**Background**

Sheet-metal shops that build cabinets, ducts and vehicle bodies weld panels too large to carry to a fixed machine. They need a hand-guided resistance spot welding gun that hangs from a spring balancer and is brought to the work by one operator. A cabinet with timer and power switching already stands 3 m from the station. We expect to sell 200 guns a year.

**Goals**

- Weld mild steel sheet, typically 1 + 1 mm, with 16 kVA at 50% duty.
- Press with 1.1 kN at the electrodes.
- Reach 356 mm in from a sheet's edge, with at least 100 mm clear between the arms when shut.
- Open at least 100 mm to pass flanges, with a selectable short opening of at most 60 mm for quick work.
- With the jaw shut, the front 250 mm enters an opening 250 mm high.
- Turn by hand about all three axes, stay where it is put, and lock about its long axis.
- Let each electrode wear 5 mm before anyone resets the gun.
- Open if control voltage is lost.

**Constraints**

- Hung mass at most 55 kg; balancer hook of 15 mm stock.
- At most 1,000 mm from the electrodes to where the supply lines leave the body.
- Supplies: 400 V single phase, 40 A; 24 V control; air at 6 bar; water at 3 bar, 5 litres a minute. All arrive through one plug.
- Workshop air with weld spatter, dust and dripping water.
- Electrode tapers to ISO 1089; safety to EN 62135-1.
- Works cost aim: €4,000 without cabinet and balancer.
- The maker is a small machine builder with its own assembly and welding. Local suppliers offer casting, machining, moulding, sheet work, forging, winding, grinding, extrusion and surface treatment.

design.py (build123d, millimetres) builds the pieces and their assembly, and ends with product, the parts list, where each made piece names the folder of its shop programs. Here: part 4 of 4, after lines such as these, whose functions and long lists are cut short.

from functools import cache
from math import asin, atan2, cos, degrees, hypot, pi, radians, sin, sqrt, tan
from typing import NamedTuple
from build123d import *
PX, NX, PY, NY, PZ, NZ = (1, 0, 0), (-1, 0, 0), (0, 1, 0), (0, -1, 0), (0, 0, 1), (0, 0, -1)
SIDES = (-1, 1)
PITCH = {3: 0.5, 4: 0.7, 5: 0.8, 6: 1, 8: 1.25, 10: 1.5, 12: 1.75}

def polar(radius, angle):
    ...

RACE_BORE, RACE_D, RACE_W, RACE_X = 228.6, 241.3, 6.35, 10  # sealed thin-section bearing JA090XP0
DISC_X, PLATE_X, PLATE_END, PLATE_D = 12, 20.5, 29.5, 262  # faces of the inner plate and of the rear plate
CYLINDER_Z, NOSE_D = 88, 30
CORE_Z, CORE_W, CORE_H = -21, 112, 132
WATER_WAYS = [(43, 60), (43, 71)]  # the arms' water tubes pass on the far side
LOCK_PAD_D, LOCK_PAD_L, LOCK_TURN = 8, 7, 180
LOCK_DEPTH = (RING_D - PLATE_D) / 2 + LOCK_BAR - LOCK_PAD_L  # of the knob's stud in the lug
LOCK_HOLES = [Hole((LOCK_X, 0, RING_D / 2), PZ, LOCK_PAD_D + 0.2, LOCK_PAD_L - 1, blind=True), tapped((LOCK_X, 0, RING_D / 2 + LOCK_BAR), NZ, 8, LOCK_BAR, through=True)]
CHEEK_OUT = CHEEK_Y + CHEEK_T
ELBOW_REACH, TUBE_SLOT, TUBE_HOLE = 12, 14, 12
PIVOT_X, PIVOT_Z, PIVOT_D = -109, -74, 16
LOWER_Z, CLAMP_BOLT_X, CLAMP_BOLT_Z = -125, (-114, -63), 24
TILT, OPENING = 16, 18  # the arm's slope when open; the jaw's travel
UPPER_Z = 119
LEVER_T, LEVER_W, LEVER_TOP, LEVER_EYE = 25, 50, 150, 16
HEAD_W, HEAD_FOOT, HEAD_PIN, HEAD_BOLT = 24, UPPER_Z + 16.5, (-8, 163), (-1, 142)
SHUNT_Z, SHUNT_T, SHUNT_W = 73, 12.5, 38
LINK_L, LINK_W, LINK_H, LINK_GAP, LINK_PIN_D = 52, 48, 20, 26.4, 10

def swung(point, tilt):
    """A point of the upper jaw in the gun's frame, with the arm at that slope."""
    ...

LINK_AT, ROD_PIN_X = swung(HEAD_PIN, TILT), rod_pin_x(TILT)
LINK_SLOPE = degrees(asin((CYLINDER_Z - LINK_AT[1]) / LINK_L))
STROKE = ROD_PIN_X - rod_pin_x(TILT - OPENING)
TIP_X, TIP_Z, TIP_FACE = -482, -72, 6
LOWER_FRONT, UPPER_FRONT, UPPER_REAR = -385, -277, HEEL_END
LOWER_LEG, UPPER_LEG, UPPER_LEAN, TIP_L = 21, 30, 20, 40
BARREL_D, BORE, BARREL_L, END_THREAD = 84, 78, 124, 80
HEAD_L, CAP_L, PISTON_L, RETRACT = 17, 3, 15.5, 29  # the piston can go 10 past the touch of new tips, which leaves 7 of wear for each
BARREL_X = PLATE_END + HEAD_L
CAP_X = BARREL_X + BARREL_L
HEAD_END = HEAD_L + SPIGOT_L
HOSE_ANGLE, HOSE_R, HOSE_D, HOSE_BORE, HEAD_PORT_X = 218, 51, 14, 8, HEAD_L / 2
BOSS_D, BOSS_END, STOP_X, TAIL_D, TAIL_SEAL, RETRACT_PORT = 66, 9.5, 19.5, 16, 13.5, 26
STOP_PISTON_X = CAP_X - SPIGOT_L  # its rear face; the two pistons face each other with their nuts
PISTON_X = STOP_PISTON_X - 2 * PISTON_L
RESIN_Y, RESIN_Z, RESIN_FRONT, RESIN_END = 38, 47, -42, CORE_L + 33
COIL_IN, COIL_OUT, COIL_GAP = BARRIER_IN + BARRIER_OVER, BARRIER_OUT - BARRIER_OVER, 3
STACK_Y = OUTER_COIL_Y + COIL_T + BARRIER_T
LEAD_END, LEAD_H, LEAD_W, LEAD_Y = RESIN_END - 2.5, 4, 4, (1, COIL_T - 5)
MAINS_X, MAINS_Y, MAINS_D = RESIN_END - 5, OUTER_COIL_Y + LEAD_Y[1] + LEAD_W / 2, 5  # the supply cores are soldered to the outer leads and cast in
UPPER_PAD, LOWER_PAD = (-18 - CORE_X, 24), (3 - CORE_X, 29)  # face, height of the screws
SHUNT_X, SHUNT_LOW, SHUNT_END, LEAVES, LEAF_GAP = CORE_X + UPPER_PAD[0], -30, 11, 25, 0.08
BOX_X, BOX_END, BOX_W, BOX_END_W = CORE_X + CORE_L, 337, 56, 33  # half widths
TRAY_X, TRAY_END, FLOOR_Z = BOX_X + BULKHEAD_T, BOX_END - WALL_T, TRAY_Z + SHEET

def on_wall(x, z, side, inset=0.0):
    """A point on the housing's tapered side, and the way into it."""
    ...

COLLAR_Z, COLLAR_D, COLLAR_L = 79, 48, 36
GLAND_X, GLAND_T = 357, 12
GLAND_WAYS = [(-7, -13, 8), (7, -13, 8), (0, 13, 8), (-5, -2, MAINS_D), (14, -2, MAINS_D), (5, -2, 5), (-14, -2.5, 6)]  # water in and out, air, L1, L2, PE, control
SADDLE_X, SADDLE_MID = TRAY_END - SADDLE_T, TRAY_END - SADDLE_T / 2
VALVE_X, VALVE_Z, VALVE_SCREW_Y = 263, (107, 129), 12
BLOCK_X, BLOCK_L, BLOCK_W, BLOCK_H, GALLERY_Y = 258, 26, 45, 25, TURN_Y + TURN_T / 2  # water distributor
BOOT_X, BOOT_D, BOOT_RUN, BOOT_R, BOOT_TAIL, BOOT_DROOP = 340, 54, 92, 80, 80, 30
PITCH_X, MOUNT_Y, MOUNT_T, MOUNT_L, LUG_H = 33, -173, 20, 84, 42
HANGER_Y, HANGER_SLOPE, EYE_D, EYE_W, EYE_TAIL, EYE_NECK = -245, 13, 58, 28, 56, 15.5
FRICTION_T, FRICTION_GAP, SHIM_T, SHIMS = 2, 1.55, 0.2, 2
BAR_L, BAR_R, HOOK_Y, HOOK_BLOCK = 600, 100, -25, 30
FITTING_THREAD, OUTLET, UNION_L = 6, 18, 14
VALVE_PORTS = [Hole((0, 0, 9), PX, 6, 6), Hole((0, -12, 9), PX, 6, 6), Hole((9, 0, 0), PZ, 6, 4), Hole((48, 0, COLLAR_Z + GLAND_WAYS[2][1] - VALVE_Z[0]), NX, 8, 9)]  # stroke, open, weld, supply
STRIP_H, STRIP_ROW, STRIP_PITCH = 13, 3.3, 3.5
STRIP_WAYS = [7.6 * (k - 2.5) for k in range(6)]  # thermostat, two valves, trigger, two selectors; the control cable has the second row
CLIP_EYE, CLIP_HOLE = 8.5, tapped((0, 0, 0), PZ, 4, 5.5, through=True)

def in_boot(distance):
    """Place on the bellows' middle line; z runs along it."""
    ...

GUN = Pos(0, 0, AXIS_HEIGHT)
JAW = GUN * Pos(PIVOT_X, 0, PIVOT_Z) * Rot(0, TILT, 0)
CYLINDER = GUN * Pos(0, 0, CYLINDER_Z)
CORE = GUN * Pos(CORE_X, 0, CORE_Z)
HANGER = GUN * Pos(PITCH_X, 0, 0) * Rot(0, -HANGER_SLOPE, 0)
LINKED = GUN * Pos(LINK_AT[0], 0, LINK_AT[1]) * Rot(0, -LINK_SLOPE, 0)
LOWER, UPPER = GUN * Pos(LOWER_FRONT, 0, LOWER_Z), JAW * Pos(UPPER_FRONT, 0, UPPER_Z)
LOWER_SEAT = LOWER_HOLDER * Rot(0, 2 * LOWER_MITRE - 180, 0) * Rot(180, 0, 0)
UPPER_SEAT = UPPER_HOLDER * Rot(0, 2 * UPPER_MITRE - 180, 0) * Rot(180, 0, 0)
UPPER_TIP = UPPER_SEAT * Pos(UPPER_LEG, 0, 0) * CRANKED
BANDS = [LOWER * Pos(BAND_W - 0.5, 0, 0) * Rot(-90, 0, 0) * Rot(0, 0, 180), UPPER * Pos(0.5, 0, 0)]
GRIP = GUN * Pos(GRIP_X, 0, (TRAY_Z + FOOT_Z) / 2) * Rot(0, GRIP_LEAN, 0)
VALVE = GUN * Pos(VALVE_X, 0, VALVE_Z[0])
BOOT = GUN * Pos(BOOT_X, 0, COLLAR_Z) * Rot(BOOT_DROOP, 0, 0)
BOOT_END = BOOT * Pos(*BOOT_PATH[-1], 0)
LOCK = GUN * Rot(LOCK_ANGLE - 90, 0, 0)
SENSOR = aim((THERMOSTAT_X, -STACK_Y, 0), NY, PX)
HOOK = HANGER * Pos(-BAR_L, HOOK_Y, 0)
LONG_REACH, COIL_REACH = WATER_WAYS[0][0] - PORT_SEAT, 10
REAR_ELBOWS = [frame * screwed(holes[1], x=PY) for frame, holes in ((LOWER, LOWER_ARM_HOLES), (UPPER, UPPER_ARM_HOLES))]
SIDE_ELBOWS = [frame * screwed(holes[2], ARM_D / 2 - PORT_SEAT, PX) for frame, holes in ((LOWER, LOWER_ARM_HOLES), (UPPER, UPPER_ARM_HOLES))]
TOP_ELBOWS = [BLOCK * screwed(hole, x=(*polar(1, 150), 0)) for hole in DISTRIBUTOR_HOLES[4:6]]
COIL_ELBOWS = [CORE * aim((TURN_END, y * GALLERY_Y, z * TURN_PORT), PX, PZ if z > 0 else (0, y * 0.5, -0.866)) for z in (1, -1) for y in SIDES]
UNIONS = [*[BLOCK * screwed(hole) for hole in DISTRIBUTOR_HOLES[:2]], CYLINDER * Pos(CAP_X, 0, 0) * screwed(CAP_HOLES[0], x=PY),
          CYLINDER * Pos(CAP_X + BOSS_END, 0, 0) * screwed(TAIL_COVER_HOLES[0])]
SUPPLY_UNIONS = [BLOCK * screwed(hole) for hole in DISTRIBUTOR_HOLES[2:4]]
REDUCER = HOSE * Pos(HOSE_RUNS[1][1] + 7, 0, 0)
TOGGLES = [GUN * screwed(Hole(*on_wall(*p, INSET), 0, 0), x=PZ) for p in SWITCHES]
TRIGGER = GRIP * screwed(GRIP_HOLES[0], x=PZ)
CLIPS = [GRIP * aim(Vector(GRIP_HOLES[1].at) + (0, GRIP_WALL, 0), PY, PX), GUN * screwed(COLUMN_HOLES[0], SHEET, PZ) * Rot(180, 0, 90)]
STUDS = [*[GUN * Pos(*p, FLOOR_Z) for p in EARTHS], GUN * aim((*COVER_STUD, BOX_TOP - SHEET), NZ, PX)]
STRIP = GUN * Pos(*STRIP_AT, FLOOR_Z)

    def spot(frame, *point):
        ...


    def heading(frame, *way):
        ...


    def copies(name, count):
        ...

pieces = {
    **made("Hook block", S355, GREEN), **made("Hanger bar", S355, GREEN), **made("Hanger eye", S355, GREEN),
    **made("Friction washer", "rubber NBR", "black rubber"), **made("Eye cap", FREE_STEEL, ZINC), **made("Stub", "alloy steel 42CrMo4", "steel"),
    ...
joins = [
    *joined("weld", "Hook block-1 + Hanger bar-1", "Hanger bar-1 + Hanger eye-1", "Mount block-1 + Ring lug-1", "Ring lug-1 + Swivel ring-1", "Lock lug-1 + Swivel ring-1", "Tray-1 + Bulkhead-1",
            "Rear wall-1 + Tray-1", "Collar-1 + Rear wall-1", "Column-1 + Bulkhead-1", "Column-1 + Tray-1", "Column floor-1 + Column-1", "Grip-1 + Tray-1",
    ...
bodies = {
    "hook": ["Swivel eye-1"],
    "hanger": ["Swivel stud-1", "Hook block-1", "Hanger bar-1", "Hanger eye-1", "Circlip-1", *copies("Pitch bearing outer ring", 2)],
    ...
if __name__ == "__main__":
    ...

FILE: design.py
    bodies["gun"] = [
        "Roll bearing inner ring-1", "Inner plate-1", "Rear plate-1", "Arm clamp-1", "Bus bar-1", "Shunt-1", "Pivot pin-1", "Lower arm-1", "Lower sleeve-1", "Holder clamp-1", "Holder screw-1",
        "Lower holder-1", "Holder seal-1", "Lower leg-1", "Lower electrode-1", "Lower water tube-1", "Water elbow-1", "Water elbow-3", "Water elbow-4", "Long elbow-1",
        "Cylinder head-1", "Clocking pin-1", "Gland nut-1", "Rod bush-1", "Rod seal-1", "Rod wiper-1", "Barrel-1", "Cylinder cap-1", "Tail seal-1", "Cover seal-1", "Tail cover-1",
        "Hose elbow-1", "Front hose-1", "Rear hose-1", "Hose splice-1", "Hose reducer-1", "End frame-1", "Upper pad-1", "Lower pad-1", "Bridge-1", "Potting-1",
        "Side plate-1", "Far side plate-1", "Shunt shield-1", "Tube carrier-1", "Tube seat-1", "Tube seal-1", "Hatch-1", "Cable saddle-1", "Cable bar-1",
        "Thermostat-1", "Bulkhead-1", "Tray-1", "Rear wall-1", "Collar-1", "Column-1", "Column floor-1", "Grip-1", "Grip foot-1", "Trigger guard-1", "Cover-1",
        "Rating plate-1", "Water distributor-1", "Valve island-1", "Terminal strip-1", "Trigger-1", "Cable gland-1", "Boot-1", "Hybrid plug-1",
        *[name for kind, count in {
            "Rim screw": 4, "Rim nut": 4, "Face screw": 2, "Side plate screw": 10, "Spacer post": 2, "Post screw": 4, "Clamp bolt": 4, "Pinch bolt": 2, "Pinch nut": 2,
            "Bus screw": 2, "Pad washer": 4, "Pad screw": 2, "Pad bolt": 2, "Shield screw": 2, "Grommet": 2, "Pivot cap": 2, "Pivot bolt": 2, "Cylinder seal": 2, "Hose clamp": 3, "Core half": 2, "Primary coil pair": 3,
            "Barrier": 6, "Slot liner": 4, "Secondary turn": 2, "Secondary lid": 2, "Bridge pin": 2, "Coil link": 2, "Coil elbow": 4, "Tie rod": 4, "Tie nut": 4, "Rivet": 4,
            "Tie sleeve": 2, "Tie insulator": 2, "Tie washer": 2, "Clinch nut": 8, "Small screw": 8, "Mounting screw": 2, "Distributor screw": 2, "Clip screw": 2, "Cable clip": 2, "Tube union": 4, "Supply union": 2, "Saddle screw": 2, "Cable bar screw": 2,
            "Selector switch": 2, "Switch nut": 2, "Boot clamp": 2, "Earth stud": 3, "Earth lug": 3, "Earth nut": 3}.items() for name in copies(kind, count)]]

    def via(point, way, frame=GUN, body="gun"):
        return [body, spot(frame, *point), heading(frame, *Vector(way).normalized())]

    def elbow_end(frame, reach, way=PX, body="gun"):
        return via((OUTLET - 4, 0, reach), way, frame, body)

    def union_end(frame, way=PZ):
        return via((0, 0, UNION_L - 4), way, frame)

    def to_plug(way):
        """Through that way of the gland and along the boot."""
        y, z, _ = GLAND_WAYS[way]
        off = (BOOT.inverse() * GUN * Pos(BOOT_X, y, COLLAR_Z + z)).position
        bends = [via((off.Z, -off.Y, 0), PZ, BOOT * Location(in_boot(BOOT_RUN + BOOT_R * radians(angle)))) for angle in (0, 45, 90)]
        return [*[via((x, y, COLLAR_Z + z), PX) for x in (GLAND_X - 1, GLAND_X + GLAND_T + 1)], *bends, via((off.Y, 27, off.Z), NY, BOOT_END)]

    def clamped(way):
        """Through the cord anchorage, and on to the plug."""
        y, z, _ = GLAND_WAYS[way]
        return [via((SADDLE_X - 1, y, COLLAR_Z + z), PX), *to_plug(way)]

    def to_strip(way, height, heading=NX):
        """Along the strip at that height, and down into its socket."""
        return [via((STRIP_WAYS[way] - 8 * heading[0], STRIP_ROW, height - FLOOR_Z), heading, STRIP), via((STRIP_WAYS[way], STRIP_ROW, height - FLOOR_Z - 8), NZ, STRIP),
                via((STRIP_WAYS[way], STRIP_ROW, STRIP_H - 2), NZ, STRIP)]

    def from_coil(side):
        """A supply core, from its lead up through the resin."""
        return [via((MAINS_X, side * MAINS_Y, z), PZ, CORE) for z in (LEAD_H - COIL_OUT, RESIN_Z + 1)]

    def cable(d, finish, *points):
        return {"d": d, "finish": finish, "through": list(points)}

    def pair(*points):
        """Both wires of a 24 V circuit, side by side."""
        return [cable(1.6, finish, *[[body, [v + side for v in at], way] for body, at, way in points]) for side, finish in ((-0.6, "red rubber"), (0.6, "blue rubber"))]

    def through_frame(y, z):
        return [via((x, y, z), NX) for x in (TRAY_X + 8, BOX_X - 8, PLATE_END + 8, DISC_X - 10)]

    WATER, AIR, WIRE, PE, CORES = "black plastic", "#2b6cb0 plastic", "grey rubber", "#9fb525 rubber", ("black rubber", "brown rubber")
    # Supply rails, all from the control cabinet through the hybrid plug:
    # 400 V 40 A from the cabinet's fuses, stop contactor and thyristors: two 6 mm2 cores, unbroken from the plug into the resin, primary (228 turns).
    # PE: 6 mm2 to a stud of its own in the tray, and a lead from a second stud to the cover; the two bare upper tie rods earth the frame, and the lower arm earths the secondary through it.
    # 3.5 V from the secondary (2 turns; 4.6 kA at half duty, about 10.5 kA shorted): upper pad, shunt, lever, upper arm, electrodes, lower arm, arm clamp, bus bar, lower pad.
    # 24 V 0.3 A from the cabinet's timer: control cable, terminal strip; outputs to the valve island's two solenoids; inputs from the trigger,
    # the two selector switches (stroke; weld current off) and the thermostat, which stops the timer. Without 24 V the valve opens the jaw.
    # Air: the valve island gives 6 bar to the cylinder's middle room (weld) and rear room (short stroke), and 2 bar to its front room (open),
    # so that the stroke piston holds 2750 N against 920 N. Water, 5 litres a minute at 3 bar: distributor, then secondary and arms in parallel;
    # it enters each arm by the inner tube, the lower arm first.
    cables = [
        *[cable(8, WATER, union_end(frame), via((SADDLE_MID, y * 8.5, 60), (1, -0.1 * y, 0.48)), *to_plug(k)) for k, (frame, y) in enumerate(zip(SUPPLY_UNIONS, SIDES))],
        *[cable(6, WATER, union_end(UNIONS[k]), via((239, y * GALLERY_Y, FLOOR_Z + BLOCK_H / 2), NX), via((218, y * GALLERY_Y, 26.5), NZ), elbow_end(COIL_ELBOWS[k], COIL_REACH, NX)) for k, y in enumerate(SIDES)],
        cable(6, WATER, elbow_end(COIL_ELBOWS[2], COIL_REACH), via((218, -24, -58), NZ), via((218, 0, -82), PY), via((218, 24, -58), PZ), elbow_end(COIL_ELBOWS[3], COIL_REACH, NX)),
        cable(6, WATER, elbow_end(TOP_ELBOWS[0], ELBOW_REACH), via((232, 12, 63), (-0.75, 0.62, -0.2)), *through_frame(*WATER_WAYS[0]), via((-18, 43, 39), NZ), via((-40, 57, -103), NZ),
              via((CHEEK_OUT - 1, 0, ELBOW_REACH), NX, REAR_ELBOWS[0]), elbow_end(REAR_ELBOWS[0], ELBOW_REACH, NX)),
        cable(6, WATER, elbow_end(TOP_ELBOWS[1], ELBOW_REACH), via((225, 37, 71), (-1, 0.35, 0)), *through_frame(*WATER_WAYS[1]), via((-26, 43, 40), NZ), via((-59, 43, -6), NX),
              via((-94, 43, 32), (-0.55, 0, 0.85)), elbow_end(SIDE_ELBOWS[1], LONG_REACH, NX, "jaw")),
        cable(6, WATER, elbow_end(SIDE_ELBOWS[0], LONG_REACH), via((-118, 43, LOWER_Z), PX), via((-74, 56, -75), (0.35, 0, 1)), via((UPPER_REAR + ELBOW_REACH, 57, UPPER_Z - 22), PZ, JAW, "jaw"),
              via((CHEEK_OUT - 1, 0, ELBOW_REACH), NX, REAR_ELBOWS[1], "jaw"), elbow_end(REAR_ELBOWS[1], ELBOW_REACH, NX, "jaw")),
        cable(8, AIR, via(Vector(VALVE_PORTS[3].at) - (6, 0, 0), PX, VALVE), *to_plug(2)),
        cable(6, AIR, union_end(UNIONS[3]), via((253, 0, CYLINDER_Z), PX), via((9, 0, 2), PZ, VALVE)),
        cable(6, AIR, union_end(UNIONS[2]), via((4, 0, 9), PX, VALVE)),
        cable(6, AIR, via((0, 0, OUTLET - 4), PZ, REDUCER), via((217, -28, 108), (0.8, 0.5, 0.4)), via((4, -12, 9), PX, VALVE)),
        cable(MAINS_D, CORES[0], *from_coil(-1), via((232, -21, 70), (1, 0.1, 0.35)), via((272, -19, 83), (1, 0.1, 0)), *clamped(3)),
        cable(MAINS_D, CORES[1], *from_coil(1), via((222, 31, 50), PX), via((272, 33, 56), (1, -0.05, 0.35)), via((298, 25, 71), (1, -0.45, 0.45)), *clamped(4)),
        cable(5, PE, via((5, -2, 2.5), PZ, STUDS[0]), via((279, 26, 60), (0.25, -0.3, 1)), via((298, 12, 76), (1, -0.55, 0.2)), *clamped(5)),
        cable(3, PE, via((5, 0, 1.5), (1, 0.2, 0.1), STUDS[2]), via((262, -27, 120), (1, -0.1, -0.3)), via((306, -28, 98), (0.1, -0.05, -1)), via((309, -29, 62), NZ),
              via((5, -1, 2), (-0.2, 0.1, -1), STUDS[1])),
        cable(6, WIRE, via((0, -STRIP_ROW, STRIP_H), PZ, STRIP), via((274, -32, 75), (1, 0.15, 0.1)), *clamped(6)),
        *[wire for k, x, z in ((1, 56, 99), (2, 50, 94)) for wire in pair(via((x, -12, 0), NZ, VALVE), via((VALVE_X + x - 12, -19, z), (-1, -0.4, 0)), *to_strip(k, z))],
        *pair(via((0, 0, -22), NZ, TRIGGER), via((11, -1, -22), PZ, GRIP), via((0, 4, CLIP_EYE), NY, CLIPS[0]), via((0, -4, CLIP_EYE), NY, CLIPS[0]), via((312, 0, FLOOR_Z), (0.1, 0, 1)),
              via((310, 0, 54), (-0.1, 0, 1)), via((298, -19, 68), (-0.7, -0.7, 0)), *to_strip(3, 67)),
        *[wire for frame, x, z, k in zip(TOGGLES, (290, 298), (59, 63), (5, 4)) for wire in pair(via((5, 0, -16), PX, frame), via((x, 4, z + 2), NY), via((x - 3, -22, z), (-0.7, -0.7, 0)), *to_strip(k, z))],
        *pair(via((0, 0, RESIN_Y - STACK_Y), PZ, CORE * SENSOR), via((187, -45, -9), PZ), via((0, 4, CLIP_EYE), NY, CLIPS[1]), via((0, -4, CLIP_EYE), NY, CLIPS[1]), via((204, -39, 46), (0.8, 0.1, 0.6)),
              *to_strip(0, 59, PX)),
    ]

    def put(names, way=None, travel=0, **more):
        return {"put": names.split(" + ") if isinstance(names, str) else names, **({"from": list(way), "travel": travel} if way else {}), **more}

    def group(name, *steps):
        return {"group": name, "steps": list(steps)}

    def out_of(frame, *way):
        return heading(frame, *(way or PZ))

    def both_sides(name, travel, count=1):
        return [put([f"{name}-{count * k + n + 1}" for n in range(count)], (0, y, 0), travel) for k, y in enumerate(SIDES)]

    def arm_steps(side, k, frame, seat, *electrode):
        forward, rearward = out_of(frame, *NX), out_of(frame, *PX)
        return [group(f"{side} holder", put(f"{side} holder-1"), put(f"{side} water tube-1", forward, 450), put(f"{side} leg-1", out_of(seat, *PX), 80), put(f"Tube carrier-{k}", rearward, 280),
                      *electrode, put(f"Holder seal-{k}", rearward, 320)),
                group(f"{side} seat", put(f"Tube seat-{k}"), put(f"Tube seal-{k}", rearward, 10)),
                group(f"{side} arm", put(f"{side} arm-1"), put(f"@{side} seat", rearward, 35), put(f"{side} sleeve-1", forward, 260), put(f"Holder clamp-{k}", forward, 30),
                      put(f"@{side} holder", forward, 340), put(f"Holder screw-{k}", out_of(BANDS[k - 1], *NY), 35), put(f"Long elbow-{k}", PY, 20))]

    order = [
        group("secondary", put("Secondary turn-1"), put("Secondary lid-1", NY, 10), put("Bridge-1", PY, 10), put("Secondary turn-2", PY, 10), put("Secondary lid-2", PY, 10),
              put(copies("Bridge pin", 2), PY, 45), put("Upper pad-1", NX, 30), put("Lower pad-1", NX, 30)),
        group("transformer", put("@secondary"), put("Primary coil pair-2", PX, 180), put("Barrier-3 + Barrier-4", PX, 180), put("Barrier-2", PY, 10), put("Primary coil pair-1", PY, 20),
              put("Barrier-5", NY, 10), put("Primary coil pair-3", NY, 20), put(copies("Coil link", 2), PX, 10), put("Barrier-1", PY, 10), put("Barrier-6", NY, 10),
              put(copies("Slot liner", 4), PY, 75), *both_sides("Core half", 70), put("End frame-1", NX, 100), put("Thermostat-1", NY, 10), put("Potting-1", in_place="poured"),
              put(copies("Coil elbow", 4), PX, 15)),
        group("weld piston", put("Piston rod-1"), put("Piston-1", PX, 25), put("Rod nut-1", PX, 15), put("Cylinder seal-3", PX, 20), put("Wear band-1", PX, 15)),
        group("stroke piston", put("Tail rod-1"), put("Piston-2", NX, 25), put("Rod nut-2", NX, 15), put("Cylinder seal-4", NX, 20), put("Wear band-2", NX, 15)),
        group("cap", put("Cylinder cap-1"), put("Tail seal-1", PX, 15), put("Cylinder seal-2", NX, 10), put("Cover seal-1", PX, 15), put("@stroke piston", NX, 85), put("Stop washer-1", PX, 15), put("Rod nut-3", PX, 15)),
        group("cylinder", put("Cylinder head-1"), put("Rod bush-1", PX, 30), put("Rod seal-1", NX, 15), put("Rod wiper-1", NX, 10), put("Cylinder seal-1", PX, 10),
              put("Clocking pin-1", NX, 15), put("Hose elbow-1", (0, *polar(1, HOSE_ANGLE)), 15), put("Barrel-1", PX, 25), put("@weld piston", PX, 220), put("@cap", PX, 45),
              put("Tail cover-1", PX, 55), put("Tube union-3 + Tube union-4", PX, 10)),
        group("distributor", put("Water distributor-1"), put(copies("Tube union", 2), NX, 10), put(copies("Supply union", 2), PX, 10)),
        group("column", put("Column-1"), put("Clinch nut-5 + Clinch nut-6", NX, 8)),
        group("housing", put("Tray-1"), put("Clinch nut-1 + Clinch nut-3", PY, 8), put("Clinch nut-2 + Clinch nut-4", NY, 8), put("Clinch nut-7 + Clinch nut-8", NZ, 8), put(copies("Earth stud", 2), NZ, 15),
              put("Bulkhead-1", NX, 10), put("Rear wall-1", PX, 10), put("Collar-1", PX, 10), put("@column", NZ, 10), put("Column floor-1", NZ, 10), put("Grip-1", NZ, 10),
              put("Cable clip-1", out_of(GRIP, *NZ), 70), put("Clip screw-1", NY, 10), put("Grip foot-1", NZ, 10), put("Trigger guard-1", NY, 10),
              put("Trigger-1", out_of(TRIGGER), 25), put(copies("Grommet", 2), PX, 10), put("Cable clip-2", PY, 20), put("Clip screw-2", out_of(CLIPS[1], *NZ), 10),
              put(copies("Selector switch", 2), out_of(TOGGLES[0], *NZ), 18), put(copies("Switch nut", 2), out_of(TOGGLES[0]), 18), put(copies("Earth lug", 2), PZ, 15), put(copies("Earth nut", 2), PZ, 15),
              put("Terminal strip-1 + Cable saddle-1", PZ, 100), put("@distributor", PZ, 100),
              put(["Small screw-5", "Small screw-6", *copies("Saddle screw", 2)], NZ, 130), put(copies("Distributor screw", 2), PZ, 100), put("Water elbow-3 + Water elbow-4", PZ, 80),
              put(copies("Tie rod", 4), NX, 10), put(copies("Tie sleeve", 2), NX, 175)),
        group("cover", put("Cover-1"), put("Earth stud-3", PZ, 15), put("Rating plate-1", PZ, 10), put(copies("Rivet", 4), PZ, 10), put("Earth lug-3", NZ, 15), put("Earth nut-3", NZ, 15)),
        *arm_steps("Lower", 1, LOWER, LOWER_SEAT, put("Lower electrode-1", PZ, 45)),
        *arm_steps("Upper", 2, UPPER, UPPER_SEAT, put("Tip tube-1", out_of(UPPER_SEAT, *PX), 15), put("Electrode shank-1", out_of(UPPER_SEAT, *PX), 80), put("Electrode tip-1", out_of(UPPER_TIP, *PX), 35)),
        group("lower jaw", put("Arm clamp-1"), put("@Lower arm", NX, 80), put("Water elbow-1", PX, 15), put("Bus bar-1", PZ, 10), put(copies("Bus screw", 2), PZ, 25)),
        group("head", put("Rocker head-1"), *both_sides("Link insulator", 15)),
        *[group(f"bearing {k}", put(f"Pivot insulator-{k}"), put(f"Pivot bush-{k}", way, 25)) for k, way in ((1, PY), (2, NY))],
        group("upper jaw", put("Rocker lever-1"), put("@bearing 1", NY, 25), put("@bearing 2", PY, 25), put("@Upper arm", out_of(JAW, *NX), 50), put("Water elbow-2", out_of(JAW, *PX), 15),
              put("Head dowel-1", out_of(JAW), 15), put("@head", out_of(JAW), 20), put(copies("Head screw", 2), out_of(JAW), 50), put("Lever bolt-1", PY, 65), put("Lever washer-1", NY, 15), put("Lever nut-1", NY, 15),
              put("Link-1", out_of(JAW), 40), put("Link pin-1", NY, 50)),
        group("ring", put("Swivel ring-1"), put("Ring lug-1", NY, 10), put("Mount block-1", NY, 10), put("Lock lug-1", out_of(LOCK), 10)),
        group("hanger", put("Hanger eye-1"), put("Hanger bar-1", out_of(HANGER, *NX), 10), put("Hook block-1", PY, 10), put("Swivel stud-1 + Swivel eye-1", out_of(HANGER, *NX), 35),
              put("Circlip-1", PY, 20), put("Pitch bearing outer ring-1 + Pitch bearing inner ring-1", PY, 15), put("Support washer-1", NY, 20), put("Pitch bearing outer ring-2 + Pitch bearing inner ring-2", NY, 15)),
        group("boot", put("Boot-1"), put("Boot clamp-1", NX, 30), put("Boot clamp-2", out_of(BOOT_END, *NY), 25)),
        group("eye cap", put("Eye cap-1"), put("Friction washer-1", PY, 10)),
        group("pad", put("Stub pad-1"), put("Stub-1", PY, 60)),
        put("Inner plate-1"), put("Roll bearing inner ring-1 + Roll bearing outer ring-1", PX, 15), put("@ring", NX, 100), put("Retaining ring-1", PX, 10),
        put("Side plate-1 + Far side plate-1", NX, 20), put(copies("Side plate screw", 10), PX, 20), put("Lock pad-1", out_of(LOCK, *NZ), 6), put("Rear plate-1", PX, 20),
        put(copies("Rim screw", 4), NX, 30), put(copies("Rim nut", 4), PX, 15), put("Lock knob-1", out_of(LOCK), 20), put("Brake pad-1", NX, 25), put("Brake spring-1", NX, 20), put("Brake screw-1", NX, 10),
        put("@transformer", PX, 55), put(copies("Face screw", 2), NX, 35), put("@cylinder", PX, 70), put("Gland nut-1", NX, 50),
        put("Front hose-1", PX, 20), put("Hose clamp-1", PX, 20), put("Hose splice-1", PX, 20), put("Rear hose-1", PX, 20), put("Hose clamp-2", PX, 80), put("@housing", PX, 240),
        put("Hose clamp-3", PX, 15), put("Hose reducer-1", PX, 16), put(copies("Tie insulator", 2), NX, 15), put(copies("Tie washer", 2), NX, 15), put(copies("Tie nut", 4), NX, 15),
        put("Hatch-1", PX, 10), put("Small screw-7 + Small screw-8", PX, 10),
        put("@lower jaw", NX, 140), put("Pad washer-3 + Pad washer-4", NX, 10), put(copies("Pad bolt", 2), NX, 30), put("Shunt shield-1", NX, 10), put(copies("Shield screw", 2), NX, 15),
        put("Shunt-1", NX, 150), put(copies("Pad washer", 2), NX, 10), put(copies("Pad screw", 2), NX, 35),
        *both_sides("Clamp bolt", 25, 2), put(copies("Pinch bolt", 2), NY, 85), put(copies("Pinch nut", 2), PY, 15), put(copies("Spacer post", 2), NZ, 40), *both_sides("Post screw", 20, 2),

        put("Rod block-1", NX, 30), put("Nut plate-1", out_of(JAW, *PX), 10), put("@upper jaw", NX, 110), put("Pivot pin-1", NY, 75), *both_sides("Pivot cap", 10), *both_sides("Pivot bolt", 20),
        put(copies("Lever screw", 2), out_of(JAW, *NX), 40), put("Link pin-2", NY, 50), put(copies("Set screw", 2), out_of(LINKED), 10), put("Set screw-3", PZ, 10),
        put("Cable bar-1", PZ, 50), put(copies("Cable bar screw", 2), PZ, 25), put("Valve island-1", PZ, 50), put(copies("Mounting screw", 2), PX, 10), put("Cable gland-1", PX, 20), put("@boot", PX, 35),
        put("Hybrid plug-1", out_of(BOOT_END, *NY), 30), put("@cover", PZ, 75),
        *[put([f"Small screw-{k}" for k in ks], [-v for v in on_wall(BOX_X, 0, side)[1]], 10) for ks, side in (((1, 3), -1), ((2, 4), 1))],
        put("Slide bracket-1", NY, 40), put("@pad", NY, 10), put("Nut bar-1", PX, 60), put(copies("Trim screw", 2), NY, 65), put("Stub spacer-1", NY, 40), put("@hanger", NY, 30),
        *[put(shim, NY, 10) for shim in copies("Shim", SHIMS)], put("@eye cap", NY, 10), put("Eye screw-1", NY, 30),
    ]

    AIR_BAR, OPENING_BAR = 6, 2
    THRUST, STROKE_THRUST = (round(AIR_BAR / 10 * pi * (BORE**2 - d**2) / 4, -1) for d in (0, TAIL_D))  # N
    SHUT = round(STROKE, 2)
    LINK_SWING = round(OPENING + LINK_SLOPE - degrees(asin((CYLINDER_Z - swung(HEAD_PIN, TILT - OPENING)[1]) / LINK_L)), 2)

    def flow(medium, bar, start, end, bore):
        return {"of": medium, "bar": bar, "in": start, "out": end, "bore": bore}

    flows = [
        *[flow("water", 3, spot(COIL_ELBOWS[k], OUTLET - 2, 0, COIL_REACH), spot(COIL_ELBOWS[k + 2], OUTLET - 2, 0, COIL_REACH), 3.5) for k in (0, 1)],
        # In the arms and behind the pistons the passage is a ring or disc; bore is the width of that gap
        *[flow("water", 3, spot(rear, OUTLET - 2, 0, ELBOW_REACH), spot(side, OUTLET - 2, 0, LONG_REACH), 0.5) for rear, side in zip(REAR_ELBOWS, SIDE_ELBOWS)],
        flow("air", OPENING_BAR, spot(REDUCER, 0, 0, OUTLET - 2), spot(CYLINDER, PLATE_END + HEAD_END + 3, 0, 20), 4),
        flow("air", AIR_BAR, spot(UNIONS[3], 0, 0, UNION_L - 2), spot(CYLINDER, PISTON_X + PISTON_L, 0, 12), 1),
        flow("air", AIR_BAR, spot(UNIONS[2], 0, 0, UNION_L - 2), spot(CYLINDER, STOP_PISTON_X + 0.5, 0, RETRACT_PORT), 1),
    ]
    product = {
        "name": "Suspended scissor spot welding gun", "yearly": 200, "pieces": pieces, "bodies": bodies, "joins": joins,
        # Yaw, pitch and roll are turned by hand; in use the bundle of lines limits them to about a turn
        "joints": [
            {"name": "yaw", "type": "hinge", "on": "hook", "moves": "hanger", "at": spot(HOOK, -HOOK_BLOCK, 0, 0), "axis": heading(HOOK, *NX), "holds_by": "hand"},
            {"name": "pitch", "type": "hinge", "on": "hanger", "moves": "ring", "at": spot(GUN, PITCH_X, HANGER_Y, 0), "axis": list(PY), "holds_by": ["Friction washer-1", "Hanger eye-1"]},
            {"name": "roll", "type": "hinge", "on": "ring", "moves": "gun", "at": spot(GUN, RACE_X + RACE_W / 2, 0, 0), "axis": list(PX), "holds_by": ["Lock pad-1", "Rear plate-1"],
             "after": {"lock": LOCK_TURN}},
            {"name": "lock", "type": "screw", "on": "ring", "moves": "lock", "at": spot(LOCK, *LOCK_HOLES[1].at), "axis": heading(LOCK, *PZ), "pitch": PITCH[8], "range": [0, 360 * LOCK_DEPTH / PITCH[8]], "comes_out": True},
            {"name": "jaw", "type": "hinge", "on": "gun", "moves": "jaw", "at": spot(JAW, 0, 0, 0), "axis": list(NY), "range": [0, OPENING]},
            {"name": "link", "type": "hinge", "on": "jaw", "moves": "link", "at": spot(LINKED, 0, 0, 0), "axis": list(PY), "range": [0, LINK_SWING]},
            # The squeezed seal holds the piston's own 5 N; the 2 bar of opening air carry the jaw's weight
            {"name": "piston", "type": "slide", "on": "gun", "moves": "piston", "at": spot(CYLINDER, BARREL_X, 0, 0), "axis": list(NX), "range": [0, SHUT],
             "holds_by": ["Cylinder seal-3", "Barrel-1"]},
            {"name": "stroke", "type": "slide", "on": "gun", "moves": "stroke piston", "at": spot(CYLINDER, CAP_X, 0, 0), "axis": list(NX), "range": [0, RETRACT], "after": {"piston": SHUT}},
        ],
        "loops": [{"between": ["link", "piston"], "at": spot(CYLINDER, ROD_PIN_X, 0, 0), "axis": list(PY)}],
        "stops": [{"joint": "lock", "at": 0, "between": ["Lock knob-1", "Lock pad-1"]}, {"joint": "jaw", "at": OPENING, "between": ["Electrode tip-1", "Lower electrode-1"]}, {"joint": "piston", "at": 0, "between": ["Piston-1", "Piston-2"]},
                  {"joint": "stroke", "at": 0, "between": ["Piston-2", "Cylinder cap-1"]}, {"joint": "stroke", "at": RETRACT, "between": ["Stop washer-1", "Cylinder cap-1"]}],
        "springs": [{"copy": "Shunt-1", "from": ["gun", spot(GUN, SHUNT_X - SHUNT_T / 2, 0, CORE_Z + UPPER_PAD[1])], "to": ["jaw", spot(JAW, (LEVER_T + SHUNT_T) / 2, 0, SHUNT_Z)]}],
        "drives": [{"joint": "piston", "by": ["Barrel-1", "Piston-1"], "rated": THRUST, "peak": THRUST, "speed": 300, "brake": False},
                   {"joint": "stroke", "by": ["Barrel-1", "Piston-2"], "rated": STROKE_THRUST, "peak": STROKE_THRUST, "speed": 150, "brake": False}],
        "tools": [{"on": "Electrode tip-1", "at": spot(UPPER_TIP, TIP_L, 0, 0), "payload_kg": 0}],
        "cables": cables, "order": order,
        "show": [{"move": {"pitch": -35, "yaw": 25}, "seconds": 1}, {"move": {"piston": SHUT}, "seconds": 0.5}, {"move": {"stroke": RETRACT}, "seconds": 0.4},
                 {"move": {"piston": RETRACT + 1}, "seconds": 0.3}, {"move": {"lock": LOCK_TURN}, "seconds": 0.3}, {"move": {"roll": 90, "pitch": -60}, "seconds": 1.1},
                 {"move": {"lock": 0}, "seconds": 0.3}, {"move": {"piston": SHUT}, "seconds": 0.3}, {"move": {"stroke": 0}, "seconds": 0.3},
                 {"move": {"piston": 0, "lock": LOCK_TURN}, "seconds": 0.5}, {"move": {"roll": 0, "pitch": 0, "yaw": 0}, "seconds": 1.3}, {"move": {"lock": 0}, "seconds": 0.3}],
        "stands": False, "mounted": ["Swivel eye-1"],
        "spec": {"grams": 45000,
                 "volts": 400, "loads": [{"in": "Barrel-1", "bar": AIR_BAR}], "flows": flows,
                 "work": [{"drive": "piston", "by": "fluid", "out": "jaw", "travel": OPENING, "newtons": 1100 * (PIVOT_X - TIP_X), "rated": THRUST}]},
    }
